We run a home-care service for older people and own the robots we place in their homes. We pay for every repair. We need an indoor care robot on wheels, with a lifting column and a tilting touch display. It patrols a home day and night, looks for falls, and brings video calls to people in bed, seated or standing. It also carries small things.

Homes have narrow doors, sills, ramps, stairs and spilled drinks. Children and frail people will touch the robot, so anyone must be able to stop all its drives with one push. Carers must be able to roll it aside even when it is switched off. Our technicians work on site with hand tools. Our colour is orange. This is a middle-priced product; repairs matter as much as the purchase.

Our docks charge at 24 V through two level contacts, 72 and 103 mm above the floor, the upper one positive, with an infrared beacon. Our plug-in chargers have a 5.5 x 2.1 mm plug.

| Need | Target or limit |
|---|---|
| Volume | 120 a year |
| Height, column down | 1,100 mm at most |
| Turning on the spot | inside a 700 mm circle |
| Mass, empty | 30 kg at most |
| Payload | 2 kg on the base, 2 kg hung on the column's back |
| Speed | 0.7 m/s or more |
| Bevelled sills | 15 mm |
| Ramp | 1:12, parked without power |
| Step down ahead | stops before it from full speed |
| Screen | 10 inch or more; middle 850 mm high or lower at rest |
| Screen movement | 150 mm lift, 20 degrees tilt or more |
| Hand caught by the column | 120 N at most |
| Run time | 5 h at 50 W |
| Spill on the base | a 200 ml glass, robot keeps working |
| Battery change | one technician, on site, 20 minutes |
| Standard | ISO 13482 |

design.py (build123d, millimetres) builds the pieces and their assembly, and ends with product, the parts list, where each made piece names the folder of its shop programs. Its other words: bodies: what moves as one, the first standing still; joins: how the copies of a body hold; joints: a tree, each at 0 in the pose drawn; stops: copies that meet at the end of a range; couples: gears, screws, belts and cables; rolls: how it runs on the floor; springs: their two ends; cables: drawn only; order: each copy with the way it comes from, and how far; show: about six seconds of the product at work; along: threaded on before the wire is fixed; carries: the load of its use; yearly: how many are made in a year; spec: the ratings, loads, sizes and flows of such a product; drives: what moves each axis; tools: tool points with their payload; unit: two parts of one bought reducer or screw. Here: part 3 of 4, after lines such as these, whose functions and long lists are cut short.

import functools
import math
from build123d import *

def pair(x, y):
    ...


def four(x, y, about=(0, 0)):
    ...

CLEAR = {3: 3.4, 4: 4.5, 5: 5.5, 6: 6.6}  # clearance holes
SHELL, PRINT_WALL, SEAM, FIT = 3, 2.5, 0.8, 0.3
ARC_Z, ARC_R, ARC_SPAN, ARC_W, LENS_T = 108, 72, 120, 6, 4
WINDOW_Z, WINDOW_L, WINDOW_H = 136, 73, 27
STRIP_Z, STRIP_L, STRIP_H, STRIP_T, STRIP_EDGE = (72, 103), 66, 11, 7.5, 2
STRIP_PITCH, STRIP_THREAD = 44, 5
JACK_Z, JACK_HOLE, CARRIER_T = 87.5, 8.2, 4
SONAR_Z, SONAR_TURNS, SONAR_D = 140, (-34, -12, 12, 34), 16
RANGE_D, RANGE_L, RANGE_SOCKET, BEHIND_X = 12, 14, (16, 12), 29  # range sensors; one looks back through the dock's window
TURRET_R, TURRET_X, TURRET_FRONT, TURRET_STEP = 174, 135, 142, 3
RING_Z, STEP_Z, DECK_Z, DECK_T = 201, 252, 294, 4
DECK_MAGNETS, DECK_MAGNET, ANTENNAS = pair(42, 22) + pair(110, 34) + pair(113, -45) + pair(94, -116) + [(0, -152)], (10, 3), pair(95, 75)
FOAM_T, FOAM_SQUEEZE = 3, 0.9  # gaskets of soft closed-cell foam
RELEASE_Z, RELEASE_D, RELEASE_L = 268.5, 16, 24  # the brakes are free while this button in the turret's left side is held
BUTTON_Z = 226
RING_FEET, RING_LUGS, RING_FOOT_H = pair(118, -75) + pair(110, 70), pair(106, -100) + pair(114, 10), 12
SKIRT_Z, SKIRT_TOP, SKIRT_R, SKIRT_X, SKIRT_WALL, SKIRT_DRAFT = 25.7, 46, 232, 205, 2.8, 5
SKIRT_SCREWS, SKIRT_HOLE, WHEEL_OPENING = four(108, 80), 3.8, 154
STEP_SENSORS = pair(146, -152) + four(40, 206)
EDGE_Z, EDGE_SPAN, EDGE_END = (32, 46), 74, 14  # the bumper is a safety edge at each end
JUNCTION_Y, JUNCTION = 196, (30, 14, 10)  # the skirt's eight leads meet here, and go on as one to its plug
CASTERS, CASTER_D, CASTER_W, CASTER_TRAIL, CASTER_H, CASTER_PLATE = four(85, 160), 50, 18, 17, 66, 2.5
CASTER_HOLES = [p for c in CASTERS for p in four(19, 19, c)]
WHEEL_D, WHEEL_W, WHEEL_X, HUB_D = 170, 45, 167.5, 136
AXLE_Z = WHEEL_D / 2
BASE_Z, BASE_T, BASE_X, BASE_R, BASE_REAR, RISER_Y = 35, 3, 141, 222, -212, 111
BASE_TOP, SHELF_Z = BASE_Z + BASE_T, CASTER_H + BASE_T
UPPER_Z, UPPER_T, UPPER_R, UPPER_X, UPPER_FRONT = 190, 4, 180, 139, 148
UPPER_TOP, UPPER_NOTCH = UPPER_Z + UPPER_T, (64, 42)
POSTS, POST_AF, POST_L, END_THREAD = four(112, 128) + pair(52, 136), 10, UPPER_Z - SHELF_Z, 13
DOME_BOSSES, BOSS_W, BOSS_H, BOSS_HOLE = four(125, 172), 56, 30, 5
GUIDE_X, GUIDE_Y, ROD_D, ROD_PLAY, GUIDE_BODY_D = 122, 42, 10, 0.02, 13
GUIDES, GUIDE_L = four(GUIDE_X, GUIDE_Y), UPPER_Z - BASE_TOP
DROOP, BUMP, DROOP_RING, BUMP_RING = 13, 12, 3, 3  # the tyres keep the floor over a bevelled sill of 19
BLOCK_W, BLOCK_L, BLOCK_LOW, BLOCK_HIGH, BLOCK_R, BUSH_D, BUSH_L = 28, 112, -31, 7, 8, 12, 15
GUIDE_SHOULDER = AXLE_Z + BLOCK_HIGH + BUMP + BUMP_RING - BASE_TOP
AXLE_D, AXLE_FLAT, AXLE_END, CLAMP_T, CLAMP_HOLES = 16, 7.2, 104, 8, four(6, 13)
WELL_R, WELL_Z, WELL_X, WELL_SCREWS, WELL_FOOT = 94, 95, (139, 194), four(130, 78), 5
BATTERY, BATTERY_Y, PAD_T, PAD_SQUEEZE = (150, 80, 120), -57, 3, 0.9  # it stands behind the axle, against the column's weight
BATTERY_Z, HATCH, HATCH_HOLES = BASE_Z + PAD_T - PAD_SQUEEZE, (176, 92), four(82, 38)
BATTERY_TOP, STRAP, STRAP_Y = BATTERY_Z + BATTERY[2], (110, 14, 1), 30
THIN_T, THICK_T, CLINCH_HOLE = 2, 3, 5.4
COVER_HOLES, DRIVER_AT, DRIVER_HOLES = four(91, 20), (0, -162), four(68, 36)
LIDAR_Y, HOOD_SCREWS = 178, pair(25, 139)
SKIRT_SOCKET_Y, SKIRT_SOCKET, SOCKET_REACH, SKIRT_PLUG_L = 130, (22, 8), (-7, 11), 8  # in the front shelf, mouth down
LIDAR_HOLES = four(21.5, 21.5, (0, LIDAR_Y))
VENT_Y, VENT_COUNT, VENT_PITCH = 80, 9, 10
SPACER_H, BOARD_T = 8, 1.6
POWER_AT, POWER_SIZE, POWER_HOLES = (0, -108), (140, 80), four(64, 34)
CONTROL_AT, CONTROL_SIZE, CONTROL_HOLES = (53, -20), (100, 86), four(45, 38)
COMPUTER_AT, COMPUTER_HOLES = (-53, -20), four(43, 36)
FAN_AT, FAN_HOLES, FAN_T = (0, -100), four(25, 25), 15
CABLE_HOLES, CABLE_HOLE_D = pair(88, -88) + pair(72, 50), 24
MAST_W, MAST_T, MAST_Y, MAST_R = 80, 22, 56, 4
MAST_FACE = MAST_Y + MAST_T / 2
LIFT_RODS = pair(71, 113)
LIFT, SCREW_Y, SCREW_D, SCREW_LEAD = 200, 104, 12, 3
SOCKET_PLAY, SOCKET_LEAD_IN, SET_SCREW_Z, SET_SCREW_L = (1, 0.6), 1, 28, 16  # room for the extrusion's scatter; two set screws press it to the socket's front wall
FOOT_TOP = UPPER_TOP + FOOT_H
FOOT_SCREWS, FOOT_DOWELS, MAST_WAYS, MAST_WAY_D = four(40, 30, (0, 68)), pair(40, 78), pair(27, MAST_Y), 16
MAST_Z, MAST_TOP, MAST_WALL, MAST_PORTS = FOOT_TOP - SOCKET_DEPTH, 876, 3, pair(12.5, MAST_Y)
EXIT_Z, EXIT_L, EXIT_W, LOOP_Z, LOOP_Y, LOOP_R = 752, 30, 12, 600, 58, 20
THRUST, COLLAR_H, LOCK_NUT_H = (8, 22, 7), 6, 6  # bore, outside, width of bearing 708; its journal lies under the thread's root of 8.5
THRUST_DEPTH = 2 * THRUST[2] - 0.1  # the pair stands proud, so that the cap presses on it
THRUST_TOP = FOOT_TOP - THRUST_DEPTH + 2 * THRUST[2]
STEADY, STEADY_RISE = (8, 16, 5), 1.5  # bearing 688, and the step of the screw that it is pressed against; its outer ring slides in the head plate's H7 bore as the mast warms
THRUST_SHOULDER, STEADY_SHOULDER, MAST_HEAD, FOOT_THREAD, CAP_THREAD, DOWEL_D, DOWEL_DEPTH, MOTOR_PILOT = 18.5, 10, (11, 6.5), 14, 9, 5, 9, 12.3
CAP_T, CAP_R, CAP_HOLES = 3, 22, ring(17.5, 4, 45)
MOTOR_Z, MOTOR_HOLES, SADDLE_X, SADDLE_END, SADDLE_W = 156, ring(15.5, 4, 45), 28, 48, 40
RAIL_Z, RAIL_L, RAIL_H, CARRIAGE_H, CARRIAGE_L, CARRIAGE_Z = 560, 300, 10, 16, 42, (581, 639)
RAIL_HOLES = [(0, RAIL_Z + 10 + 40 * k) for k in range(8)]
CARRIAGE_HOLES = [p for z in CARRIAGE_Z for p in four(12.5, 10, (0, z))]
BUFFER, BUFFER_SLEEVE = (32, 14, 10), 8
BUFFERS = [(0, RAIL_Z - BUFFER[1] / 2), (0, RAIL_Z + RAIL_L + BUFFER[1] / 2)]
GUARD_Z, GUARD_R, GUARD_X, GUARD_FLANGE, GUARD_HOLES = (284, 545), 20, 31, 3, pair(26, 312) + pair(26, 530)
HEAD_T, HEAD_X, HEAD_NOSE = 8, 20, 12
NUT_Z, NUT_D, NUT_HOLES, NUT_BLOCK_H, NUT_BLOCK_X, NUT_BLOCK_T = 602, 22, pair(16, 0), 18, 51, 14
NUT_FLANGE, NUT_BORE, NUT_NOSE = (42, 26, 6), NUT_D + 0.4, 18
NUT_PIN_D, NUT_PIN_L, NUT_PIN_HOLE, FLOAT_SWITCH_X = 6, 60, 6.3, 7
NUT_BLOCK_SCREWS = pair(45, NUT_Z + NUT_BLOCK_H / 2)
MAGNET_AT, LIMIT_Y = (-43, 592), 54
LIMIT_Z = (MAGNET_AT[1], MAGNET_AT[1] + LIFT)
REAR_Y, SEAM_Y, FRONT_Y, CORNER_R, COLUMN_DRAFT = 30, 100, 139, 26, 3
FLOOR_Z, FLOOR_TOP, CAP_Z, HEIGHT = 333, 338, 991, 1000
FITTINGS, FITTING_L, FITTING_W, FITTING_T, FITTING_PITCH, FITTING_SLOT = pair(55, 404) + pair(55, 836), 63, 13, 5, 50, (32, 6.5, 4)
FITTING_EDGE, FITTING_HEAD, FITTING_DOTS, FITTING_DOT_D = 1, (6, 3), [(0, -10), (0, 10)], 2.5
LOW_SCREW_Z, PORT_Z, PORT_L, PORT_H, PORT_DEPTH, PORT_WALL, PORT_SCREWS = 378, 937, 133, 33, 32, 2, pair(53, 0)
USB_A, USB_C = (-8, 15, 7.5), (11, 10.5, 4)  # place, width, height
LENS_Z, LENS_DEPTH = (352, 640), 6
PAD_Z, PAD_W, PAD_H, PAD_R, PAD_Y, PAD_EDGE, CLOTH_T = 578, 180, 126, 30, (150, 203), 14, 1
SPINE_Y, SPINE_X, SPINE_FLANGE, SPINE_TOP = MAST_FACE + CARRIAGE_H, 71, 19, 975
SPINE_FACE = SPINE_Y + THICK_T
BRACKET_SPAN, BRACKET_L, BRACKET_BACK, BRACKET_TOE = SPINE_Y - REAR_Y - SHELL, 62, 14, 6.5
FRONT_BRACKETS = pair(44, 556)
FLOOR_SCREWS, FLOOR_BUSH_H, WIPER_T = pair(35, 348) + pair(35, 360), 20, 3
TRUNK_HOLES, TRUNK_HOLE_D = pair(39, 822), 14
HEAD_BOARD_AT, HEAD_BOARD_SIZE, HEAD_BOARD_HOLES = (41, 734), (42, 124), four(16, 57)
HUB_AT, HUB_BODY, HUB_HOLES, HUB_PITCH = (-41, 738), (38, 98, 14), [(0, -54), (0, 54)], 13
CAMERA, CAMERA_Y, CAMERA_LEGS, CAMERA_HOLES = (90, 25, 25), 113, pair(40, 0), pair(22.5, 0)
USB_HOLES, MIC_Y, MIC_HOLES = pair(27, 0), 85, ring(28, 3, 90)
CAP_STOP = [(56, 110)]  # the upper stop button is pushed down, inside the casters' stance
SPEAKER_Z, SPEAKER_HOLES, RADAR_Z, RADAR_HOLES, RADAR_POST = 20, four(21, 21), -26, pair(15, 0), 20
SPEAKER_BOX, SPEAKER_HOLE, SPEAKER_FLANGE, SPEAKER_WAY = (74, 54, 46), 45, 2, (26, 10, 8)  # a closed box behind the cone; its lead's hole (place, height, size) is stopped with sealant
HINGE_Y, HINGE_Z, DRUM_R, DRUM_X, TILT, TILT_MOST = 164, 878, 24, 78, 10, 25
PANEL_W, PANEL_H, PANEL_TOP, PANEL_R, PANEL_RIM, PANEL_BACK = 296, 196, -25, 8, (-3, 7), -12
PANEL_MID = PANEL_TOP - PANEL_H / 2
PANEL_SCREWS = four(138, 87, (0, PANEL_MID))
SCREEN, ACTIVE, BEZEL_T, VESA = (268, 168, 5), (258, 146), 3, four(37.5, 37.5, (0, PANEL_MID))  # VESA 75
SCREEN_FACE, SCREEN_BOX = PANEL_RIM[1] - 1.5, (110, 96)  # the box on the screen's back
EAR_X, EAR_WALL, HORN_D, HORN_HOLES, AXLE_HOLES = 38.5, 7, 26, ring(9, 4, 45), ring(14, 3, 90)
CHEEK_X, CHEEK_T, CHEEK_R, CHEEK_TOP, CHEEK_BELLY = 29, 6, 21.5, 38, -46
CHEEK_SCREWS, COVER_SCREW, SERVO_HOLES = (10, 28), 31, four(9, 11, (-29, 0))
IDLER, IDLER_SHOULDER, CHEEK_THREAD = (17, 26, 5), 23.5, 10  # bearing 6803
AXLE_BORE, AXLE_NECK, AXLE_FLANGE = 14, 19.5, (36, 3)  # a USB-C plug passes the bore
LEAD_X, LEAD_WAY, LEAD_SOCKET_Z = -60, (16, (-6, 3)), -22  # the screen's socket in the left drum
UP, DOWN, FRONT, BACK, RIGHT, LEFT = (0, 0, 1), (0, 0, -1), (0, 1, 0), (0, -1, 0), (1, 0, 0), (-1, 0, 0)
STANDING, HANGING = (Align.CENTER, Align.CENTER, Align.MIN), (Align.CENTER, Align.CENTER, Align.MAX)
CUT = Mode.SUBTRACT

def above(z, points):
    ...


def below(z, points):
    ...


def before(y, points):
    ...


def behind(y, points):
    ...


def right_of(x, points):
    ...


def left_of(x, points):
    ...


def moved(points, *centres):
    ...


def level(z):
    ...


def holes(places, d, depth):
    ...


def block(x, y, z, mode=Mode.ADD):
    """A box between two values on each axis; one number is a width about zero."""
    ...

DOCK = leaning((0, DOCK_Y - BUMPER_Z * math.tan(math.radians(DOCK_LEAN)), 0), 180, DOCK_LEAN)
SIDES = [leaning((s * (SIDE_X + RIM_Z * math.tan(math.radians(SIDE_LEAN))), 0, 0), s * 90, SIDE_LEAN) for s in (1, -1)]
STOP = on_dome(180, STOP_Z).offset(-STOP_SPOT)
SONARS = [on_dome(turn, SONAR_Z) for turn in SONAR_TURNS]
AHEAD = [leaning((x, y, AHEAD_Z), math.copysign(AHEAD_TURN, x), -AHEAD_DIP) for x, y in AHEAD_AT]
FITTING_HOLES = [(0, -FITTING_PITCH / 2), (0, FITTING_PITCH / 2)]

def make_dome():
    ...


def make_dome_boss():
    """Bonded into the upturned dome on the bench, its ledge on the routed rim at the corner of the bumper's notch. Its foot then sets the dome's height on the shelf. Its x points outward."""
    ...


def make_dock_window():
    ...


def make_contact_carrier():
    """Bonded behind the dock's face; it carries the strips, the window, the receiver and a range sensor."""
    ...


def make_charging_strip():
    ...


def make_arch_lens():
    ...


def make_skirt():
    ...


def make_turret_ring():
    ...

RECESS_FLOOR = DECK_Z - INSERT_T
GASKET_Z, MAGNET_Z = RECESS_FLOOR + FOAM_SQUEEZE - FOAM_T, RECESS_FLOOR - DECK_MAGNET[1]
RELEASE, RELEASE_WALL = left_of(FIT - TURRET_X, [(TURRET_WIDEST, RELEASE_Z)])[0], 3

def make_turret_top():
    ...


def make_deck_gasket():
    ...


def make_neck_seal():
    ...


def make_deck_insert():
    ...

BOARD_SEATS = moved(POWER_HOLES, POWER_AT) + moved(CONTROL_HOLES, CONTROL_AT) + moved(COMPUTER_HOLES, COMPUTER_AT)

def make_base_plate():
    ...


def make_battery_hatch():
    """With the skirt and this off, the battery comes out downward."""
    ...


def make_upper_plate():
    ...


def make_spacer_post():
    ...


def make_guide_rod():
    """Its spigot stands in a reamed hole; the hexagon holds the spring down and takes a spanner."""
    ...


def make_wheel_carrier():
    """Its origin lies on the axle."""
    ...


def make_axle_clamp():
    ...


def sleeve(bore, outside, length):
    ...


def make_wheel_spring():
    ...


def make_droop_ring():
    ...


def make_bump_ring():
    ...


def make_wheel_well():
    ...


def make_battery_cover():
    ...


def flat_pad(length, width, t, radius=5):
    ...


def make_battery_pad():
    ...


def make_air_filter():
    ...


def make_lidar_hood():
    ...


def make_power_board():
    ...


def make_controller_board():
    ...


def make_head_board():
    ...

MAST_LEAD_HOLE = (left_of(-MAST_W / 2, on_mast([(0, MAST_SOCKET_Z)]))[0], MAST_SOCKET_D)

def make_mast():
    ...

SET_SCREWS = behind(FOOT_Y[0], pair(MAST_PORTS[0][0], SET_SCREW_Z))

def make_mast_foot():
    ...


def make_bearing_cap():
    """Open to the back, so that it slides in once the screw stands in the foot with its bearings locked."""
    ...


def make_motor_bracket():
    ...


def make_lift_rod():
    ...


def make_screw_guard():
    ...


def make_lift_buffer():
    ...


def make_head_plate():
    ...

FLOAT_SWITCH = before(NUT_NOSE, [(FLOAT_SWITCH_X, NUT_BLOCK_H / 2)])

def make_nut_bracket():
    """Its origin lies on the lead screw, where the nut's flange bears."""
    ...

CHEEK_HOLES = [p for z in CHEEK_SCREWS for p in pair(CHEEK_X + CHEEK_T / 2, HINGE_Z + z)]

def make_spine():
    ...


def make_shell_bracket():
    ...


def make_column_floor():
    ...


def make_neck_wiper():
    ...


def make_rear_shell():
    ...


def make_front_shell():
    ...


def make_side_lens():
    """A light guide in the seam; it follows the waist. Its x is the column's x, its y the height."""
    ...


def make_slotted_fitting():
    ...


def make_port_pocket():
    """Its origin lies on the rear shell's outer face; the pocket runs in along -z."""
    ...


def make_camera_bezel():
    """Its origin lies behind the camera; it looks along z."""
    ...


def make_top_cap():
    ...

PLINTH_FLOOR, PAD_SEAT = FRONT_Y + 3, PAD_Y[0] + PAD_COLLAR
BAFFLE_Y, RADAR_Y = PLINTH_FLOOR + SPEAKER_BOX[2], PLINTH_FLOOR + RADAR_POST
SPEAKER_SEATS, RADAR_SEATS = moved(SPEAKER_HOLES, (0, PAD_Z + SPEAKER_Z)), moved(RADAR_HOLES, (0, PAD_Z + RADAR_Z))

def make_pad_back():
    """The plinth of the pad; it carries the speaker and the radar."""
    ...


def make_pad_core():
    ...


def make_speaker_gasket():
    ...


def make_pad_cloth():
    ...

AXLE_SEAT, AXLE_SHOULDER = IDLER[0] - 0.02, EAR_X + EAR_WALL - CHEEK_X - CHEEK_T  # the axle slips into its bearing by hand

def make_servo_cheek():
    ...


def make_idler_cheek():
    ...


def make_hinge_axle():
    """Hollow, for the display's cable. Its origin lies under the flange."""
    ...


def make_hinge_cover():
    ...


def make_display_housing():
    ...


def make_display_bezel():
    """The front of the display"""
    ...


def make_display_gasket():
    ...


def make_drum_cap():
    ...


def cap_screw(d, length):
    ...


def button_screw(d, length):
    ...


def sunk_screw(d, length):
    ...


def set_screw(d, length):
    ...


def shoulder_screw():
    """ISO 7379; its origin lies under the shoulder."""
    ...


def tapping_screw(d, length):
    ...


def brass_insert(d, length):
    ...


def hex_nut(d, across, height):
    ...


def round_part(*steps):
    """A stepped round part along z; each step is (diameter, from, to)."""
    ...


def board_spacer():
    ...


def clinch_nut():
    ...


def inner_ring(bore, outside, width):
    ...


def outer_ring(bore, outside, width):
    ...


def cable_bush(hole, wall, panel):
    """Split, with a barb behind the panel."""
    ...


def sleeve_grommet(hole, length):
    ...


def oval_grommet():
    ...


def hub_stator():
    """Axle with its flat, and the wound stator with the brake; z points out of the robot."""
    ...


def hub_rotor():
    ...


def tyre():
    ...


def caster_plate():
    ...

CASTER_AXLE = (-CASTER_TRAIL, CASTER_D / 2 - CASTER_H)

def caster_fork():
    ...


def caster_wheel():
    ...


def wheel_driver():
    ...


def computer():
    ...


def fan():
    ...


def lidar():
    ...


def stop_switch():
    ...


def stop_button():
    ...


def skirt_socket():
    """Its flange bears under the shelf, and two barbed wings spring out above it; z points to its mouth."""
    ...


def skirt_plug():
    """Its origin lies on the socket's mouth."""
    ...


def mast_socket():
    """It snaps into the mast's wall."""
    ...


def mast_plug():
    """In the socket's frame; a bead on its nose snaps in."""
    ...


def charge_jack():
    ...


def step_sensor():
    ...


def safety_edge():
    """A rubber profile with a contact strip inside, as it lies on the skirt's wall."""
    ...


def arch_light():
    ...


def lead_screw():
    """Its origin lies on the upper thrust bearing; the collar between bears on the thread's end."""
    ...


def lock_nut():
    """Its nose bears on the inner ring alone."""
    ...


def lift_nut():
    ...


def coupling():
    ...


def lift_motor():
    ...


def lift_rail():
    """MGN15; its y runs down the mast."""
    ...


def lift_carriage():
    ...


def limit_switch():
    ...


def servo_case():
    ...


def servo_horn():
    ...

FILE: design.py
def screen():
    back = SCREEN_FACE - SCREEN[2]
    with BuildPart() as unit:
        block(SCREEN[0], (back, SCREEN_FACE), (PANEL_MID - SCREEN[1] / 2, PANEL_MID + SCREEN[1] / 2))
        block(SCREEN_BOX[0], (PANEL_BACK + PRINT_WALL, back), (PANEL_MID - SCREEN_BOX[1] / 2, PANEL_MID + SCREEN_BOX[1] / 2))
        holes(behind(PANEL_BACK + PRINT_WALL, VESA), 4, 8)
    return unit.part


def depth_camera():
    with BuildPart() as camera:
        with BuildSketch():
            SlotOverall(CAMERA[0], CAMERA[2])
        extrude(amount=CAMERA[1])
        holes(above(CAMERA[1], [(-32, 0), (-17, 0), (18, 0), (32, 0)]), 9, 1)
        holes(below(0, CAMERA_HOLES), 3, 5)
    return camera.part


def usb_sockets():
    """Its origin lies on the back of the pocket's floor; both noses come through that floor, so that a plug goes right home."""
    with BuildPart() as unit:
        block(42, 14, (-14, 0))
        block(62, 10, (-10, -8))
        with BuildSketch():
            with Locations((USB_A[0], 0)):
                Rectangle(USB_A[1] - 2 * FIT, USB_A[2] - 2 * FIT)
            with Locations((USB_C[0], 0)):
                SlotOverall(USB_C[1] - 2 * FIT, USB_C[2] - 2 * FIT)
        extrude(amount=PRINT_WALL)
        block((USB_A[0] - 6.3, USB_A[0] + 6.3), 5.2, (PRINT_WALL - 10, PRINT_WALL), CUT)
        with BuildSketch(level(PRINT_WALL)):
            with Locations((USB_C[0], 0)):
                SlotOverall(8.4, 2.6)
        extrude(amount=-7, mode=CUT)
        holes(above(-8, USB_HOLES), 3.2, 2)
    return unit.part


def screen_socket():
    """USB-C, on the screen's tail; its origin lies on its mouth."""
    with BuildPart() as socket:
        block(LEAD_WAY[0] - 1, (LEAD_WAY[1][0], LEAD_WAY[1][1] - 1), (-16, 0))
        with BuildSketch():
            with Locations((0, sum(LEAD_WAY[1]) / 2 - 0.5)):
                SlotOverall(8.4, 2.6)
        extrude(amount=-7, mode=CUT)
    return socket.part


def flanged_unit(flange, body, points, d):
    """A small module: a 2 mm flange with its holes, and a body (length, width, height) on it."""
    with BuildPart() as unit:
        add(flat_pad(*flange, 2, 3))
        block(body[0], body[1], (2, 2 + body[2]))
        holes(above(2, points), d, 2)
    return unit.part


def usb_hub():
    with BuildPart() as unit:
        add(flanged_unit((HUB_BODY[0], HUB_BODY[1] + 20), HUB_BODY, HUB_HOLES, CLEAR[3]))
        with Locations((0, 0, 2 + HUB_BODY[2])), GridLocations(0, HUB_PITCH, 1, 7):
            Box(12.6, 5.2, 10, align=HANGING, mode=CUT)
    return unit.part


def microphones():
    with BuildPart() as unit:
        add(round_part((66, 0, BOARD_T), (36, BOARD_T, 6)))
        holes(above(BOARD_T, MIC_HOLES), 2.5, BOARD_T)
    return unit.part


def speaker():
    with BuildPart() as unit:
        add(flat_pad(50, 50, SPEAKER_FLANGE, 4))
        add(round_part((44, -6, 0), (28, -17, -6)))
        with Locations((0, 0, 2)):
            Cone(8, 21, 6, align=HANGING, mode=CUT)
        holes(above(2, SPEAKER_HOLES), 3.2, 2)
    return unit.part


# ---------------------------------------------------------------- Assembly

HALVES = [Rot(0, 0, 0), Rot(0, 0, 180)]  # the right and the left side
WHEEL = right_of(WHEEL_X, [(0, AXLE_Z)])[0]
CARRIER = Pos(GUIDE_X, 0, AXLE_Z)
RODS = [h * Pos(GUIDE_X, y) for h in HALVES for y in (-GUIDE_Y, GUIDE_Y)]
BEHIND_DOCK = DOCK.offset(-SHELL).location
SCREW = Pos(0, SCREW_Y)
HINGE = Pos(0, HINGE_Y, HINGE_Z)
PANEL = HINGE * Rot(TILT, 0, 0)
POCKET = behind(REAR_Y, [(0, PORT_Z)])[0]
LENS = before(CAMERA_Y, [(0, PORT_Z)])[0]
PAD = before(PAD_Y[0], [(0, PAD_Z)])[0]
AXLE = PANEL * left_of(-EAR_X - EAR_WALL, [(0, 0)])[0]
MICS = below(HEIGHT - 8, [(0, MIC_Y)])[0]
STOPS = [STOP.location, *above(HEIGHT, CAP_STOP)]  # on the dome and on the top cap
NUT = SCREW * Pos(0, 0, NUT_Z)
DRIVER_Z = SHELF_Z + SPACER_H
BRACKETS = [Location((x, y, z), (0, 0, 180 * (x < 0))) for y, points in ((SPINE_Y - BRACKET_SPAN / 2, FITTINGS), (SPINE_FACE + BRACKET_SPAN / 2, FRONT_BRACKETS)) for x, z in points]
DRIVER_SEATS, HEAD_SEATS = moved(DRIVER_HOLES, DRIVER_AT), moved(HEAD_BOARD_HOLES, HEAD_BOARD_AT)
RANGE_SENSORS = [*[p.location for p in AHEAD], BEHIND_DOCK * Pos(BEHIND_X, WINDOW_Z, -CARRIER_T)]
SWITCHES = [*left_of(-MAST_W / 2, [(LIMIT_Y, z) for z in LIMIT_Z]), NUT * FLOAT_SWITCH[0]]
STRIP_SEATS = moved(pair(STRIP_PITCH / 2, 0), *[(0, z) for z in STRIP_Z])
SKIRT_INLET = below(CASTER_H, [(0, SKIRT_SOCKET_Y)])[0]
MAST_INLET = Pos(0, MAST_Y, MAST_Z) * MAST_LEAD_HOLE[0]
SPEAKER = before(BAFFLE_Y, [(0, PAD_Z + SPEAKER_Z)])[0]
SKIRT_FLOOR = SKIRT_Z + SKIRT_WALL
LENS_Y = SEAM_Y - SEAM / 2 + LENS_T / 2 + 0.1

if __name__ == "__main__":
    assembly = Compound(children=[
        Pos(0, 0, BASE_Z) * make_base_plate(),  # Base plate-1
        *[p * caster_plate() for p in above(CASTER_H, CASTERS)],  # Caster plate
        *[p * caster_fork() for p in above(CASTER_H, CASTERS)],  # Caster fork
        *[p * right_of(-CASTER_W / 2, [CASTER_AXLE])[0] * caster_wheel() for p in above(CASTER_H, CASTERS)],  # Caster wheel
        *[p * clinch_nut() for p in above(SHELF_Z, CASTER_HOLES)],  # Caster nut
        *[p * button_screw(4, 10) for p in below(CASTER_H - CASTER_PLATE, CASTER_HOLES)],  # Caster screw
        *[p * make_spacer_post() for p in above(SHELF_Z, POSTS)],  # Spacer post
        *[p * cap_screw(5, 12) for p in below(CASTER_H, POSTS) + above(UPPER_TOP, POSTS + GUIDES)],  # Chassis screw
        SKIRT_INLET * skirt_socket(),  # Skirt socket-1
        Pos(0, LIDAR_Y, SHELF_Z) * lidar(),  # Lidar-1
        *[p * cap_screw(3, 8) for p in below(CASTER_H, LIDAR_HOLES)],  # Lidar screw
        Pos(0, 0, SHELF_Z) * make_lidar_hood(),  # Lidar hood-1
        *[p * button_screw(3, 6) for p in above(SHELF_Z + 3, HOOD_SCREWS)],  # Hood screw
        *[p * round_part((RANGE_D, -RANGE_L, 0)) for p in RANGE_SENSORS],  # Range sensor
        Pos(0, VENT_Y, BASE_TOP) * make_air_filter(),  # Air filter-1
        *[h * CARRIER * make_wheel_carrier() for h in HALVES],  # Wheel carrier
        *[p * Pos(0, 0, AXLE_Z + z) * sleeve(ROD_D + 0.04, BUSH_D + 0.05, BUSH_L) for p in RODS for z in (BLOCK_LOW, BLOCK_HIGH - BUSH_L)],  # Guide bush
        *[h * WHEEL * hub_stator() for h in HALVES],  # Hub stator
        *[h * WHEEL * hub_rotor() for h in HALVES],  # Hub rotor
        *[h * WHEEL * Pos(0, 0, -WHEEL_W / 2) * tyre() for h in HALVES],  # Tyre
        *[h * CARRIER * Pos(0, 0, AXLE_FLAT) * make_axle_clamp() for h in HALVES],  # Axle clamp
        *[h * CARRIER * p * cap_screw(5, 20) for h in HALVES for p in above(AXLE_FLAT + CLAMP_T, CLAMP_HOLES)],  # Clamp screw
        *[p * Pos(0, 0, BASE_TOP) * make_guide_rod() for p in RODS],  # Guide rod
        *[p * button_screw(5, 12) for p in below(BASE_Z, GUIDES)],  # Guide screw
        *[p * Pos(0, 0, BASE_TOP) * make_droop_ring() for p in RODS],  # Droop ring
        *[p * Pos(0, 0, BASE_TOP + GUIDE_SHOULDER - BUMP_RING) * make_bump_ring() for p in RODS],  # Bump ring
        *[p * Pos(0, 0, AXLE_Z + BLOCK_HIGH) * make_wheel_spring() for p in RODS],  # Wheel spring
        *[h * make_wheel_well() for h in HALVES],  # Wheel well
        *[p * button_screw(3, 8) for p in above(BASE_TOP + WELL_FOOT, WELL_SCREWS)],  # Well screw
        *[Pos(0, BATTERY_Y, z) * make_battery_pad() for z in (BASE_Z, BATTERY_TOP - PAD_SQUEEZE)],  # Battery pad
        Pos(0, BATTERY_Y, BATTERY_Z) * flat_pad(*BATTERY, 6),  # Battery-1
        below(BATTERY_Z, [(0, BATTERY_Y + STRAP_Y)])[0] * flat_pad(*STRAP, 1),  # Pull strap-1
        Pos(0, BATTERY_Y, BASE_Z - BASE_T) * make_battery_hatch(),  # Battery hatch-1
        *[p * button_screw(3, 6) for p in below(BASE_Z - BASE_T, moved(HATCH_HOLES, (0, BATTERY_Y)))],  # Hatch screw
        Pos(0, BATTERY_Y, BASE_TOP) * make_battery_cover(),  # Battery cover-1
        *[p * button_screw(3, 6) for p in above(BASE_TOP + THICK_T, moved(COVER_HOLES, (0, BATTERY_Y)))],  # Cover screw
        Pos(*DRIVER_AT, DRIVER_Z) * wheel_driver(),  # Wheel driver-1
        *[p * button_screw(3, 6) for p in above(DRIVER_Z + 2, DRIVER_SEATS)],  # Driver screw
        *[p * board_spacer() for p in above(UPPER_TOP, BOARD_SEATS) + before(SPINE_FACE, HEAD_SEATS) + above(SHELF_Z, DRIVER_SEATS)],  # Board spacer
        Pos(*POWER_AT, UPPER_TOP + SPACER_H) * make_power_board(),  # Power board-1
        Pos(*CONTROL_AT, UPPER_TOP + SPACER_H) * make_controller_board(),  # Controller board-1
        Pos(*COMPUTER_AT, UPPER_TOP + SPACER_H) * computer(),  # Computer-1
        before(SPINE_FACE + SPACER_H, [HEAD_BOARD_AT])[0] * make_head_board(),  # Head board-1
        *[p * Pos(0, 0, SPACER_H + BOARD_T) * button_screw(3, 6) for p in above(UPPER_TOP, BOARD_SEATS) + before(SPINE_FACE, HEAD_SEATS)],  # Board screw
        Pos(0, 0, UPPER_Z) * make_upper_plate(),  # Upper plate-1
        *[p * cable_bush(CABLE_HOLE_D, 2, UPPER_T) for p in above(UPPER_TOP, CABLE_HOLES)],  # Cable bush
        *[p * sleeve_grommet(MAST_WAY_D, 22) for p in below(UPPER_Z, MAST_WAYS)],  # Trunk bush
        Pos(*FAN_AT, UPPER_Z - FAN_T) * fan(),  # Fan-1
        *[p * button_screw(4, 20) for p in below(UPPER_Z - FAN_T, moved(FAN_HOLES, FAN_AT))],  # Fan screw
        Pos(0, 0, UPPER_TOP) * make_mast_foot(),  # Mast foot-1
        *[p * round_part((DOWEL_D, 0, 12)) for p in above(UPPER_Z, FOOT_DOWELS)],  # Foot dowel
        *[p * cap_screw(6, 16) for p in below(UPPER_Z, FOOT_SCREWS[:2]) + below(UPPER_Z - THIN_T, FOOT_SCREWS[2:])],  # Foot screw
        Pos(0, MAST_Y, MAST_Z) * make_mast(),  # Mast-1
        MAST_INLET * mast_socket(),  # Mast socket-1
        MAST_INLET * mast_plug(),  # Mast plug-1
        *[h * right_of(MAST_W / 2, [(s * MAST_Y, EXIT_Z)])[0] * oval_grommet() for h, s in zip(HALVES, (1, -1))],  # Exit grommet
        *[p * cap_screw(6, 20) for p in below(UPPER_TOP + MAST_HEAD[1], MAST_PORTS) + above(MAST_TOP + HEAD_T, MAST_PORTS)],  # Mast screw
        *[Pos(0, 0, UPPER_TOP) * p * set_screw(5, SET_SCREW_L) for p in SET_SCREWS],  # Mast set screw
        before(MAST_FACE, [(0, RAIL_Z)])[0] * lift_rail(),  # Lift rail-1
        *[p * lift_carriage() for p in before(MAST_FACE, [(0, z) for z in CARRIAGE_Z])],  # Lift carriage
        *[p * cap_screw(3, 10) for p in before(MAST_FACE + RAIL_H - 4.5, RAIL_HOLES)],  # Rail screw
        *[p * make_lift_buffer() for p in before(MAST_FACE, BUFFERS)],  # Lift buffer
        *[p * sleeve(4.3, BUFFER_SLEEVE, BUFFER[2]) for p in before(MAST_FACE, BUFFERS)],  # Buffer sleeve
        *[p * button_screw(4, 16) for p in before(MAST_FACE + BUFFER[2], BUFFERS)],  # Buffer screw
        *[SCREW * Pos(0, 0, THRUST_TOP - k * THRUST[2]) * outer_ring(*THRUST) for k in (2, 1)],  # Thrust outer ring
        *[SCREW * Pos(0, 0, THRUST_TOP - k * THRUST[2]) * inner_ring(*THRUST) for k in (2, 1)],  # Thrust inner ring
        SCREW * Pos(0, 0, THRUST_TOP) * make_bearing_cap(),  # Bearing cap-1
        *[SCREW * p * cap_screw(3, 10) for p in above(THRUST_TOP + CAP_T, CAP_HOLES)],  # Cap screw
        SCREW * Pos(0, 0, THRUST_TOP) * lead_screw(),  # Lead screw-1
        NUT * lift_nut(),  # Lift nut-1
        SCREW * Pos(0, 0, THRUST_TOP) * sleeve(THRUST[0], SCREW_D, COLLAR_H),  # Thrust collar-1
        SCREW * Pos(0, 0, FOOT_TOP - THRUST_DEPTH - LOCK_NUT_H) * lock_nut(),  # Lock nut-1
        SCREW * Pos(0, 0, MOTOR_Z + 8) * coupling(),  # Coupling-1
        SCREW * Pos(0, 0, MOTOR_Z) * make_motor_bracket(),  # Motor bracket-1
        SCREW * Pos(0, 0, MOTOR_Z) * lift_motor(),  # Lift motor-1
        SCREW * Pos(0, 0, MOTOR_Z) * round_part((6, -12, 19)),  # Lift motor shaft-1
        *[SCREW * p * button_screw(3, 6) for p in above(MOTOR_Z + THIN_T, MOTOR_HOLES)],  # Motor screw
        Pos(0, 0, 0) * make_screw_guard(),  # Screw guard-1
        *[p * sunk_screw(3, 6) for p in before(MAST_FACE + GUARD_FLANGE, GUARD_HOLES)],  # Guard screw
        *[p * make_lift_rod() for p in above(UPPER_TOP, LIFT_RODS)],  # Lift rod
        *[p * cap_screw(6, 14) for p in below(UPPER_Z, LIFT_RODS)],  # Rod screw
        Pos(0, 0, MAST_TOP) * make_head_plate(),  # Head plate-1
        SCREW * Pos(0, 0, MAST_TOP + STEADY_RISE) * outer_ring(*STEADY),  # Steady outer ring-1
        SCREW * Pos(0, 0, MAST_TOP + STEADY_RISE) * inner_ring(*STEADY),  # Steady inner ring-1
        *[p * limit_switch() for p in SWITCHES],  # Limit switch
        *[p * Pos(0, 0, 6) * button_screw(3, 10) for p in SWITCHES],  # Switch screw
        Pos(0, 0, 0) * make_dome(),  # Dome-1

        *[Location((x, y, SHELF_Z), (0, 0, math.degrees(math.atan2(y, x)))) * make_dome_boss() for x, y in DOME_BOSSES],  # Dome boss
        *[p * brass_insert(4, 6) for p in below(SHELF_Z, DOME_BOSSES)],  # Dome insert
        *[p * cap_screw(4, 10) for p in below(CASTER_H, DOME_BOSSES)],  # Dome screw
        BEHIND_DOCK * make_contact_carrier(),  # Contact carrier-1
        BEHIND_DOCK * Pos(0, WINDOW_Z) * make_dock_window(),  # Dock window-1
        BEHIND_DOCK * Pos(0, WINDOW_Z, -CARRIER_T - 5) * flat_pad(36, 18, 5, 2),  # Dock receiver-1
        *[BEHIND_DOCK * Pos(0, z) * make_charging_strip() for z in STRIP_Z],  # Charging strip
        *[BEHIND_DOCK * p * button_screw(3, 8) for p in below(-CARRIER_T, STRIP_SEATS)],  # Strip screw
        DOCK.location * Pos(0, JACK_Z) * charge_jack(),  # Charge jack-1
        BEHIND_DOCK * Pos(0, JACK_Z, -4) * hex_nut(8, 13, 4),  # Jack nut-1
        *[p * sleeve(22.1, 42, 2) for p in STOPS],  # Stop collar
        *[p * stop_switch() for p in STOPS],  # Stop switch
        *[p * stop_button() for p in STOPS],  # Stop button
        *[p * Pos(0, 0, -SHELL - 5) * sleeve(22, 29, 5) for p in STOPS],  # Stop nut
        *[s.location * round_part((SONAR_D - 0.1, -18, 0.5)) for s in SONARS],  # Sonar
        *[s.location * Pos(0, ARC_Z, -SHELL) * make_arch_lens() for s in SIDES],  # Arch lens
        *[s.location * Pos(0, ARC_Z, -SHELL) * arch_light() for s in SIDES],  # Arch light
        Pos(0, 0, 0) * make_skirt(),  # Skirt-1
        *[p * button_screw(3, 6) for p in below(BASE_Z - SKIRT_WALL, SKIRT_SCREWS)],  # Skirt screw
        *[p * step_sensor() for p in above(SKIRT_Z, STEP_SENSORS)],  # Step sensor
        *[p * hex_nut(16, 19, 3) for p in above(SKIRT_FLOOR, STEP_SENSORS)],  # Sensor nut
        *[h * Rot(0, 0, 90 - EDGE_SPAN / 2) * safety_edge() for h in HALVES],  # Safety edge
        Pos(0, JUNCTION_Y, SKIRT_FLOOR) * flat_pad(*JUNCTION, 2),  # Skirt junction-1
        SKIRT_INLET * Pos(0, 0, SOCKET_REACH[1]) * skirt_plug(),  # Skirt plug-1
        Pos(0, 0, 0) * make_turret_ring(),  # Turret ring-1
        *[p * cap_screw(4, 16) for p in above(UPPER_TOP + RING_FOOT_H, RING_FEET)],  # Ring screw
        behind(0.3 - TURRET_R - TURRET_STEP, [(0, BUTTON_Z)])[0] * round_part((15, 0, 1.5), (10, 1.5, 2.5), (12, -20, 0)),  # Power button-1
        before(4.3 - TURRET_R - TURRET_STEP, [(0, BUTTON_Z)])[0] * hex_nut(12, 14, 2.5),  # Button nut-1
        Pos(0, 0, 0) * make_turret_top(),  # Turret top-1
        *[p * tapping_screw(2.9, 13) for p in above(STEP_Z + 3, RING_LUGS)],  # Turret screw
        RELEASE * round_part((RELEASE_D + 3, 0, 1.5), (RELEASE_D - 3, 1.5, 3), (RELEASE_D, -RELEASE_L, 0)),  # Brake release-1
        RELEASE * Pos(0, 0, -RELEASE_WALL - 3) * hex_nut(RELEASE_D, 19, 3),  # Release nut-1
        *[p * flat_pad(44, 12, 1, 1) for p in below(DECK_Z - DECK_T, ANTENNAS)],  # Antenna
        *[p * round_part((DECK_MAGNET[0], 0, DECK_MAGNET[1])) for p in above(MAGNET_Z, DECK_MAGNETS)],  # Deck magnet
        Pos(0, 0, GASKET_Z) * make_deck_gasket(),  # Deck gasket-1
        Pos(0, 0, DECK_Z - DECK_T - FOAM_T) * make_neck_seal(),  # Neck seal-1
        Pos(0, 0, RECESS_FLOOR) * make_deck_insert(),  # Deck insert-1
        Pos(0, 0, 0) * make_spine(),  # Spine-1
        *[p * cap_screw(3, 6) for p in before(SPINE_FACE, CARRIAGE_HOLES)],  # Carriage screw
        *[p * cable_bush(TRUNK_HOLE_D, 1.3, THICK_T) for p in before(SPINE_FACE, TRUNK_HOLES)],  # Relief bush
        *[p * make_shell_bracket() for p in BRACKETS],  # Shell bracket
        *[p * button_screw(3, 6) for p in before(SPINE_FACE, moved(FITTING_HOLES, *FITTINGS)) + behind(SPINE_Y, moved(FITTING_HOLES, *FRONT_BRACKETS))],  # Bracket screw
        Pos(0, 0, 0) * make_column_floor(),  # Column floor-1
        *[p * tapping_screw(2.9, 13) for p in behind(SPINE_Y, FLOOR_SCREWS)],  # Floor screw
        *[p * sleeve(ROD_D + 0.1, BUSH_D, FLOOR_BUSH_H) for p in above(FLOOR_TOP, LIFT_RODS)],  # Floor bush
        *[p * brass_insert(5, 8) for p in behind(REAR_Y + SHELL, [(0, LOW_SCREW_Z)]) + before(FRONT_Y - SHELL, [(0, LOW_SCREW_Z)])],  # Floor insert
        Pos(0, 0, FLOOR_TOP) * make_neck_wiper(),  # Neck wiper-1
        *[p * round_part((6, 0, 3)) for p in behind(SPINE_Y, [MAGNET_AT]) + before(SCREW_Y + NUT_FLANGE[1] / 2, [(FLOAT_SWITCH_X, NUT_Z - NUT_FLANGE[2] / 2)])],  # Limit magnet
        NUT * make_nut_bracket(),  # Nut bracket-1
        *[NUT * p * shoulder_screw() for p in above(0, NUT_HOLES)],  # Nut screw
        *[p * cap_screw(5, 12) for p in behind(SPINE_Y, NUT_BLOCK_SCREWS)],  # Nut bracket screw
        before(SPINE_FACE, [HUB_AT])[0] * usb_hub(),  # USB hub-1
        *[p * button_screw(3, 6) for p in before(SPINE_FACE + 2, moved(HUB_HOLES, HUB_AT))],  # Hub screw
        *[p * flat_pad(LENS_Z[1] - LENS_Z[0], 8, 2, 1) for p in right_of(SPINE_X, [(SEAM_Y - 3, sum(LENS_Z) / 2)]) + left_of(-SPINE_X, [(SEAM_Y - 3, sum(LENS_Z) / 2)])],  # Side light
        HINGE * Plane.YZ.offset(CHEEK_X).location * make_servo_cheek(),  # Servo cheek-1
        HINGE * Plane.YZ.offset(-CHEEK_X - CHEEK_T).location * make_idler_cheek(),  # Idler cheek-1
        *[p * cap_screw(3, 10) for p in behind(SPINE_Y, CHEEK_HOLES)],  # Cheek screw
        HINGE * servo_case(),  # Tilt servo-1
        PANEL * servo_horn(),  # Servo horn-1
        *[HINGE * p * sunk_screw(3, 10) for p in right_of(CHEEK_X + CHEEK_T, SERVO_HOLES)],  # Servo screw
        HINGE * right_of(-CHEEK_X - CHEEK_T, [(0, 0)])[0] * sleeve(20, *IDLER[1:]),  # Idler outer ring-1
        HINGE * right_of(-CHEEK_X - CHEEK_T, [(0, 0)])[0] * sleeve(IDLER[0], 19.9, IDLER[2]),  # Idler inner ring-1
        LENS * make_camera_bezel(),  # Camera bezel-1
        LENS * depth_camera(),  # Depth camera-1
        *[LENS * p * button_screw(3, 6) for p in below(-3, CAMERA_HOLES)],  # Camera screw
        *[p * tapping_screw(2.9, 13) for p in behind(SPINE_Y, moved(CAMERA_LEGS, (0, PORT_Z)))],  # Bezel screw
        Pos(0, 0, 0) * make_rear_shell(),  # Rear shell-1
        Pos(0, 0, 0) * make_front_shell(),  # Front shell-1
        *[Pos(0, LENS_Y) * h * Rot(90, 0, 0) * make_side_lens() for h in HALVES],  # Side lens
        *[p * button_screw(5, 10) for p in behind(REAR_Y, [(0, LOW_SCREW_Z)]) + before(FRONT_Y, [(0, LOW_SCREW_Z)])],  # Shell screw
        *[p * make_slotted_fitting() for p in behind(REAR_Y, FITTINGS)],  # Slotted fitting
        *[p * cap_screw(3, 8) for p in behind(REAR_Y - FITTING_T + FITTING_HEAD[1], moved(FITTING_HOLES, *FITTINGS))],  # Fitting screw
        POCKET * make_port_pocket(),  # Port pocket-1
        POCKET * Pos(0, 0, -PORT_DEPTH - PRINT_WALL) * usb_sockets(),  # USB sockets-1
        *[POCKET * p * tapping_screw(2.9, 9.5) for p in below(-PORT_DEPTH - PRINT_WALL - 10, USB_HOLES)],  # Socket screw
        *[POCKET * p * cap_screw(3, 25) for p in above(-PORT_DEPTH, PORT_SCREWS)],  # Pocket screw
        Pos(0, 0, 0) * make_top_cap(),  # Top cap-1
        MICS * Rot(0, 0, 180) * microphones(),  # Microphone array-1
        *[p * tapping_screw(2.2, 6.5) for p in below(HEIGHT - 8 - BOARD_T, moved(MIC_HOLES, (0, MIC_Y)))],  # Microphone screw
        Pos(0, 0, 0) * make_pad_back(),  # Pad back-1
        *[p * button_screw(3, 10) for p in before(PLINTH_FLOOR, moved(FITTING_HOLES, *FRONT_BRACKETS))],  # Pad screw
        SPEAKER * speaker(),  # Speaker-1
        SPEAKER * Pos(0, 0, SPEAKER_FLANGE) * make_speaker_gasket(),  # Speaker gasket-1
        before(RADAR_Y, [(0, PAD_Z + RADAR_Z)])[0] * flanged_unit((40, 22), (20, 18, 4), RADAR_HOLES, 3.2),  # Radar-1
        *[p * tapping_screw(2.9, 9.5) for p in before(BAFFLE_Y + SPEAKER_FLANGE, SPEAKER_SEATS) + before(RADAR_Y + 2, RADAR_SEATS)],  # Speaker screw
        PAD * make_pad_core(),  # Pad core-1
        PAD * make_pad_cloth(),  # Pad cloth-1
        HINGE * make_hinge_cover(),  # Hinge cover-1
        *[p * button_screw(3, 12) for p in before(FRONT_Y + PRINT_WALL, pair(CHEEK_X + CHEEK_T / 2, HINGE_Z + COVER_SCREW))],  # Hinge cover screw
        PANEL * make_display_housing(),  # Display housing-1
        PANEL * screen(),  # Screen-1
        *[PANEL * p * button_screw(4, 8) for p in behind(PANEL_BACK, VESA)],  # Screen screw
        PANEL * Pos(LEAD_X, 0, LEAD_SOCKET_Z) * screen_socket(),  # Screen socket-1
        PANEL * behind(PANEL_RIM[1], [(0, PANEL_MID)])[0] * make_display_gasket(),  # Display gasket-1
        PANEL * make_display_bezel(),  # Display bezel-1
        *[PANEL * p * tapping_screw(2.2, 9.5) for p in behind(-1.5, PANEL_SCREWS)],  # Display screw
        *[PANEL * p * cap_screw(3, 12) for p in right_of(EAR_X + EAR_WALL, HORN_HOLES)],  # Horn screw
        AXLE * make_hinge_axle(),  # Hinge axle-1
        AXLE * Pos(0, 0, AXLE_FLANGE[1]) * cable_bush(AXLE_BORE, 1, AXLE_FLANGE[1] + AXLE_SHOULDER + CHEEK_T),  # Axle liner-1
        *[AXLE * p * tapping_screw(2.9, 9.5) for p in above(AXLE_FLANGE[1], AXLE_HOLES)],  # Axle screw
        *[PANEL * p * make_drum_cap() for p in right_of(DRUM_X - 2, [(0, 0)]) + left_of(2 - DRUM_X, [(0, 0)])],  # Drum cap
    ])


# ---------------------------------------------------------------- Product

ORANGE, BLACK, BROWN, AMBER = "#ff6608 paint", "black plastic", "#6f4d40 paint", "#ffc860 plastic"
ALU, ALU_SHEET = "aluminium 6061-T6", "aluminium 5052-H32"
HUB_MOTOR = "brushless hub motor 6.5 inch 24 V 150 W with 4096 count encoder and spring-applied brake 2 N m"
CASTER = "swivel caster 50 mm, 150 N"
SCREW_SET = "lead screw Tr12x3 with machined ends and bronze flange nut"
RAIL_SET = "linear rail MGN15 x 300 with two carriages"
GEAR_MOTOR = "gear motor 37 mm 24 V 25 W 5:1 with encoder"
SERVO = "bus servo 12 V 200:1, 2 N m, absolute encoder"
E_STOP = "emergency stop switch 22 mm, twist release, 2 NC, 24 V 5 A"
THRUST_BEARING = "angular contact ball bearing 708"
COARSE = {3: 0.5, 4: 0.7, 5: 0.8, 6: 1}
MADE = [
    ("ABS", ORANGE, ["Dome", "Rear shell", "Front shell"]),
    ("ABS", "#565b6b plastic", ["Skirt"]),
    ("PA12", ORANGE, ["Turret ring", "Turret top", "Screw guard", "Column floor", "Pad back", "Hinge cover", "Display housing", "Display bezel", "Drum cap", "Port pocket"]),
    ("PA12", "white paint", ["Top cap"]),
    ("PA12", BROWN, ["Pad core"]),
    ("PA12", BLACK, ["Dome boss", "Contact carrier", "Wheel well", "Lidar hood", "Camera bezel"]),
    ("fabric", "#6f4d40 fabric", ["Pad cloth"]),
    ("acrylic", "#4c4850 plastic", ["Dock window"]),
    ("acrylic", AMBER, ["Arch lens", "Side lens"]),
    ("brass C360", "nickel", ["Charging strip"]),
    ("stainless steel 420", "stainless steel", ["Deck insert"]),
    ("stainless steel 303", "stainless steel", ["Guide rod", "Hinge axle"]),
    ("mild steel S235", "zinc steel", ["Base plate", "Battery hatch", "Axle clamp", "Bearing cap"]),
    ("hardened shaft steel", "blackened steel", ["Lift rod"]),
    ("spring steel", "zinc steel", ["Wheel spring"]),
    (ALU, "aluminium", ["Spacer post", "Wheel carrier", "Mast foot", "Head plate", "Nut bracket", "Servo cheek", "Idler cheek", "Slotted fitting"]),
    (ALU_SHEET, "aluminium", ["Upper plate", "Battery cover", "Motor bracket", "Spine", "Shell bracket"]),
    ("aluminium 6063-T6", ORANGE, ["Mast"]),
    ("rubber NBR", "black rubber", ["Droop ring", "Bump ring", "Lift buffer"]),
    ("foam", "black foam", ["Battery pad", "Air filter", "Display gasket", "Deck gasket", "Neck seal", "Speaker gasket"]),
    ("felt", "grey felt", ["Neck wiper"]),
    ("FR4", "green plastic", ["Power board", "Controller board", "Head board"]),
]
# Screws into metal carry a locking patch.
STANDARD = {
    "ISO4762 M3x6": ["Carriage screw"], "ISO4762 M3x8": ["Lidar screw", "Fitting screw"], "ISO4762 M3x10": ["Rail screw", "Cap screw", "Cheek screw"], "ISO4762 M3x12": ["Horn screw"],
    "ISO4762 M3x25": ["Pocket screw"], "ISO4762 M4x10": ["Dome screw"], "ISO4762 M4x16": ["Ring screw"], "ISO4026 M5x16": ["Mast set screw"],
    "ISO4762 M5x12": ["Chassis screw", "Nut bracket screw"], "ISO4762 M5x20": ["Clamp screw"], "ISO4762 M6x14": ["Rod screw"], "ISO4762 M6x16": ["Foot screw"], "ISO4762 M6x20": ["Mast screw"],
    "ISO7380 M3x6": ["Hood screw", "Board screw", "Driver screw", "Motor screw", "Bracket screw", "Hub screw", "Camera screw", "Cover screw", "Hatch screw", "Skirt screw"],
    "ISO7380 M3x8": ["Strip screw", "Well screw"], "ISO7380 M5x12": ["Guide screw"],
    "ISO7380 M3x10": ["Switch screw", "Pad screw"], "ISO7380 M3x12": ["Hinge cover screw"], "ISO7380 M4x10": ["Caster screw"],
    "ISO7380 M4x8": ["Screen screw"], "ISO7380 M4x16": ["Buffer screw"], "ISO7380 M4x20": ["Fan screw"], "ISO7380 M5x10": ["Shell screw"],
    "ISO10642 M3x6": ["Guard screw"], "ISO10642 M3x10": ["Servo screw"],
    "TAPPING 2.2x6.5": ["Microphone screw"], "TAPPING 2.2x9.5": ["Display screw"], "TAPPING 2.9x9.5": ["Socket screw", "Speaker screw", "Axle screw"],
    "TAPPING 2.9x13": ["Turret screw", "Floor screw", "Bezel screw"], "INSERT M4x6": ["Dome insert"], "INSERT M5x8": ["Floor insert"], "ISO2338 5x12": ["Foot dowel"],
    "BEARING 688": ["Steady outer ring", "Steady inner ring"], "BEARING 6803": ["Idler outer ring", "Idler inner ring"],
    "JACK 5.5x2.1": ["Charge jack"], "ISO4035 M8x1": ["Jack nut"], "MAGNET 6x3": ["Limit magnet"], "MAGNET 10x3": ["Deck magnet"],
}


def point(place, x=0, y=0, z=0):
    return tuple((place * Pos(x, y, z)).position)


def tapped(places, d, depth):
    return [{"male": False, "d": d, "pitch": COARSE[d], "from": point(p), "to": point(p, z=-depth)} for p in places]


def thread(male, d, pitch, z0, z1):
    return [{"male": male, "d": d, "pitch": pitch, "from": [0, 0, z0], "to": [0, 0, z1]}]


def unit(name, grams, finish, material, threads=()):
    return {"bought": name, "grams": grams, "finish": finish, "material": material, **({"threads": threads} if threads else {})}


UNITS = {
    "Hub stator": unit(HUB_MOTOR, 1650, "steel", "steel"),
    "Hub rotor": unit(HUB_MOTOR, 1100, "dark grey paint", "aluminium"),
    "Tyre": unit("solid rubber tyre 170 x 45", 400, "black rubber", "rubber"),
    "Caster plate": unit(CASTER, 65, "zinc steel", "steel"),
    "Caster fork": unit(CASTER, 45, "zinc steel", "steel"),
    "Caster wheel": unit(CASTER, 38, BLACK, "TPU"),
    "Caster nut": unit("self-clinching nut M4 with nylon lock", 1, "zinc steel", "steel", thread(False, 4, 0.7, -1.5, 4.5)),
    "Buffer sleeve": unit("steel spacer 4.3 x 8 x 10", 3, "zinc steel", "steel"),
    "Guide bush": unit("steel-backed PTFE plain bearing 10 x 12 x 15", 4, "steel", "steel"),
    "Floor bush": unit("sintered bronze bush 10 x 12 x 20", 5, "bronze", "bronze"),
    "Cable bush": unit("nylon cable bush 24 mm", 1, BLACK, "PA6"),
    "Trunk bush": unit("rubber sleeve grommet 16 mm", 2, "black rubber", "rubber"),
    "Exit grommet": unit("oval rubber grommet 30 x 12", 2, "black rubber", "rubber"),
    "Relief bush": unit("split strain-relief bush 14 mm", 1, BLACK, "PA6"),
    "Skirt socket": unit("panel half of a keyed 12-way in-line connector, 3 mm pitch, 5 A", 4, BLACK, "PA6"),
    "Skirt plug": unit("latching half of a keyed 12-way in-line connector, 3 mm pitch, 5 A", 3, BLACK, "PA6"),
    "Skirt junction": unit("junction block for eight sensor leads, with a 12-core tail", 12, BLACK, "PA6"),
    "Mast socket": unit("panel half of a keyed 4-way snap-in sensor connector, 2 A", 2, BLACK, "PA6"),
    "Mast plug": unit("angled half of a keyed 4-way snap-in sensor connector, 2 A", 2, BLACK, "PA6"),
    "Axle liner": unit("split nylon cable bush 14 x 20 mm", 1, BLACK, "PA6"),
    "Board spacer": unit("hexagon spacer M3 x 8, male and female", 2, "brass", "brass", thread(True, 3, 0.5, 0, -5) + thread(False, 3, 0.5, SPACER_H, 2)),
    "Battery": unit("lithium-ion battery pack 24 V 15 Ah 20 A with protection board, thermistor and XT60 socket", 2500, "blue plastic", "PVC"),
    "Pull strap": unit("self-adhesive webbing pull handle 14 x 110", 2, "black fabric", "fabric"),
    "Wheel driver": unit("two-channel servo driver for hub motors 24 V 2 x 15 A, RS485", 420, "dark grey paint", "aluminium"),
    "Computer": unit("single-board computer 12 V 15 W with heat sink, fan and radio", 180, BLACK, "aluminium"),
    "Fan": unit("fan 60 x 15, 24 V 1 W", 35, BLACK, "PBT-GF30"),
    "Lidar": unit("planar lidar 12 m, 5 V 1.2 W", 110, BLACK, "PC", tapped(below(0, four(21.5, 21.5)), 3, 7)),
    "Sonar": unit("ultrasonic sensor 16 mm, 5 V 0.1 W, RS485", 8, BLACK, "ABS"),
    "Step sensor": unit("infrared step sensor M16, 5 V 0.1 W", 10, "#6b7083 plastic", "ABS", thread(True, 16, 1, 0, 18)),
    "Range sensor": unit("laser range sensor 12 mm, 4 degree beam, switching output, 5 V 0.2 W", 4, BLACK, "ABS"),
    "Safety edge": unit("pressure-sensitive safety edge 14 x 20 x 320, 2 mm to switch, 10 mm overtravel, self-adhesive, 8k2 end resistor", 60, "#565b6b rubber", "rubber"),
    "Sensor nut": unit("panel nut M16x1", 1, BLACK, "PA6", thread(False, 16, 1, 0, 3)),
    "Dock receiver": unit("infrared docking receiver module 5 V 0.1 W", 5, BLACK, "ABS"),
    "Stop switch": unit(E_STOP, 30, BLACK, "PA6", thread(True, 22, 1.5, 2, -16)),
    "Stop button": unit(E_STOP, 8, "#b01218 plastic", "PA6"),
    "Stop collar": unit("emergency stop collar 42 mm", 2, "#ffd23c plastic", "ABS"),
    "Stop nut": unit("panel nut M22x1.5", 2, BLACK, "PA6", thread(False, 22, 1.5, 0, 5)),
    "Power button": unit("sealed push button 12 mm, 24 V 2 A", 8, "stainless steel", "stainless steel", thread(True, 12, 0.75, 0, -12)),
    "Button nut": unit("panel nut M12x0.75", 1, "nickel", "brass", thread(False, 12, 0.75, 0, 2.5)),
    "Brake release": unit("sealed momentary push button 16 mm, 1 NO + 1 NC, 24 V 3 A", 14, "stainless steel", "stainless steel", thread(True, RELEASE_D, 1, 0, -14)),
    "Release nut": unit("panel nut M16x1", 1, BLACK, "PA6", thread(False, RELEASE_D, 1, 0, 3)),
    "Antenna": unit("adhesive Wi-Fi antenna 2.4 and 5 GHz", 1, BLACK, "PET"),
    "Arch light": unit("LED arc board, amber, 24 V 0.5 W", 6, "white plastic", "FR4"),
    "Side light": unit("LED bar, amber, 12 V 1 W", 8, "white plastic", "FR4"),
    "Lift rail": unit(RAIL_SET, 300, "steel", "steel"),
    "Lift carriage": unit(RAIL_SET, 60, "steel", "steel", tapped(above(CARRIAGE_H, four(12.5, 10)), 3, 4)),
    "Lead screw": unit(SCREW_SET, 490, "steel", "steel", thread(True, THRUST[0], 0.75, 1 - 2 * THRUST[2], -2 * THRUST[2] - LOCK_NUT_H - 1)),
    "Lift nut": unit(SCREW_SET, 85, "bronze", "bronze", tapped(above(0, NUT_HOLES), 5, NUT_FLANGE[2])),
    "Nut screw": unit("shoulder screw ISO 7379 6 x 60, M5", 17, "blackened steel", "steel", thread(True, 5, 0.8, 0, -9.5)),
    "Thrust collar": unit("hardened bearing spacer 8 x 12 x 6", 3, "steel", "steel"),
    "Lock nut": unit("bearing lock nut M8x0.75 with locking screw", 4, "blackened steel", "steel", thread(False, THRUST[0], 0.75, 0, LOCK_NUT_H)),
    "Thrust outer ring": unit(THRUST_BEARING, 8, "steel", "steel"),
    "Thrust inner ring": unit(THRUST_BEARING, 4, "steel", "steel"),
    "Coupling": unit("clamp coupling 20 x 25, 6 to 6 mm", 16, "aluminium", "aluminium"),
    "Lift motor": unit(GEAR_MOTOR, 290, "steel", "steel", tapped(above(0, MOTOR_HOLES), 3, 6)),
    "Lift motor shaft": unit(GEAR_MOTOR, 10, "steel", "steel"),
    "Limit switch": unit("Hall limit switch 5 V", 3, BLACK, "PA6"),
    "Tilt servo": unit(SERVO, 150, BLACK, "aluminium", tapped(right_of(CHEEK_X, SERVO_HOLES), 3, 6)),
    "Servo horn": unit(SERVO, 18, "aluminium", "aluminium", tapped(right_of(EAR_X, HORN_HOLES), 3, 7)),
    "Screen": unit("touch screen 11.6 inch, open frame, with USB 3 graphics controller, 5 V 6 W", 720, "#10141c plastic", "glass", tapped(behind(PANEL_BACK + PRINT_WALL, VESA), 4, 8)),
    "Depth camera": unit("depth camera 90 x 25 x 25, USB 5 V 2 W", 72, "#202226 plastic", "aluminium", tapped(below(0, CAMERA_HOLES), 3, 5)),
    "Screen socket": unit("USB-C socket on a short tail", 5, BLACK, "PVC"),
    "USB hub": unit("seven-port USB 3 hub, 1.5 A a port, 12 V 1 W", 70, BLACK, "ABS"),
    "USB sockets": unit("panel socket, USB-A and USB-C, 5 V", 12, BLACK, "PVC"),
    "Microphone array": unit("four-microphone array with line output, USB 5 V 0.5 W", 18, "green plastic", "FR4"),
    "Speaker": unit("speaker 50 mm 8 ohm 2 W", 55, BLACK, "steel"),
    "Radar": unit("60 GHz radar module 5 V 0.5 W", 6, "green plastic", "FR4"),
}


def each(name, last, first=1):
    return [f"{name}-{k}" for k in range(first, last + 1)]


def joined(names, other, how):
    return [[name, other, how] for name in names]


def put(names, way=None, travel=40):
    return {"put": [names] if isinstance(names, str) else names, **({"from": list(way), "travel": travel} if way else {})}


def group(name, steps, way, travel):
    return [{"group": name, "steps": steps}, put("@" + name, way, travel)]


def wheel_unit(k, out):
    def two(name):
        return each(name, 2 * k, 2 * k - 1)

    return [put(f"Wheel carrier-{k}"), put(each("Guide bush", 4 * k, 4 * k - 3)[::2], DOWN), put(each("Guide bush", 4 * k, 4 * k - 3)[1::2], UP),
            *group(f"wheel {k}", [put([f"Hub stator-{k}", f"Hub rotor-{k}"]), put(f"Tyre-{k}", out, 60)], UP, 60),
            put(f"Axle clamp-{k}", UP), put(each("Clamp screw", 4 * k, 4 * k - 3), UP),
            *[s for n in (2 * k - 1, 2 * k) for s in group(f"rod {n}", [put(f"Guide rod-{n}"), put(f"Bump ring-{n}", DOWN, 80), put(f"Wheel spring-{n}", DOWN, 150)], UP, 80)],
            put(two("Droop ring"), DOWN, 20)]


def way_of(plane, sign=1):
    return tuple(plane.z_dir * sign)


DOCK_OUT, DOCK_IN, STOP_OUT = way_of(DOCK), way_of(DOCK, -1), way_of(STOP)
SCREEN_OUT, SCREEN_IN = point(Rot(TILT, 0, 0), y=1), point(Rot(TILT, 0, 0), y=-1)
ORDER = [
    put("Base plate-1"), put(each("Caster nut", 16), UP),
    *[put([f"Caster plate-{k}", f"Caster fork-{k}", f"Caster wheel-{k}"], DOWN, 70) for k in (1, 2, 3, 4)],
    put(each("Caster screw", 16), DOWN), put(each("Spacer post", 6), UP), put(each("Chassis screw", 6), DOWN),
    put("Lidar-1", UP), put([*each("Lidar screw", 4), "Skirt socket-1"], DOWN),
    *group("hood", [put("Lidar hood-1"), *[put(f"Range sensor-{k}", way_of(p, -1)) for k, p in enumerate(AHEAD, 1)]], UP, 130), put(each("Hood screw", 2), UP), put("Air filter-1", UP),
    *group("right wheel unit", wheel_unit(1, RIGHT), UP, 200), *group("left wheel unit", wheel_unit(2, LEFT), UP, 200), put(each("Guide screw", 4), DOWN),
    put(each("Wheel well", 2), UP, 160), put(each("Well screw", 4), UP),
    *group("battery bay", [put("Battery cover-1"), put("Battery pad-2", DOWN, 130)], UP, 160), put(each("Cover screw", 4), UP),
    put(each("Board spacer", 20, 17), UP), put("Wheel driver-1", UP, 120), put(each("Driver screw", 4), UP),

    *group("upper deck", [
        put("Upper plate-1"), put(each("Cable bush", 4), UP), put("Fan-1", DOWN), put(each("Fan screw", 4), DOWN),
        *group("mast", [
            put("Mast foot-1"), put(each("Foot dowel", 2), DOWN), put("Mast-1", UP), put(each("Mast set screw", 2), BACK), put(each("Mast screw", 2), DOWN), put("Mast socket-1", LEFT),
            put("Lift rail-1", FRONT), put(each("Rail screw", 8), FRONT), put("Lift carriage-1", UP, 330), put("Lift carriage-2", UP, 270),
            put(each("Lift buffer", 2), FRONT), put(each("Buffer sleeve", 2), FRONT), put(each("Buffer screw", 2), FRONT),
            *group("screw", [put(["Lead screw-1", "Lift nut-1"]), put(["Steady outer ring-1", "Steady inner ring-1"], UP), put("Thrust collar-1", DOWN, 70),
                             *[put([f"Thrust outer ring-{k}", f"Thrust inner ring-{k}"], DOWN, 70) for k in (2, 1)], put("Lock nut-1", DOWN, 50)], UP, 720),
            put("Bearing cap-1", FRONT, 60), put(each("Cap screw", 4), UP), put("Screw guard-1", FRONT, 70), put(each("Guard screw", 4), FRONT)], UP, 40),
        put(each("Foot screw", 2) + each("Trunk bush", 2), DOWN), put("Coupling-1", DOWN),
        *group("lift drive", [put("Motor bracket-1"), put(["Lift motor-1", "Lift motor shaft-1"], DOWN), put(each("Motor screw", 4), UP)], DOWN, 50),
        put(each("Foot screw", 4, 3), DOWN), put(each("Lift rod", 2), UP), put(each("Rod screw", 2), DOWN)], UP, 130),
    put(each("Chassis screw", 16, 7), UP),
    put(each("Board spacer", 12), UP), put(["Power board-1", "Controller board-1", "Computer-1"], UP), put(each("Board screw", 12), UP),
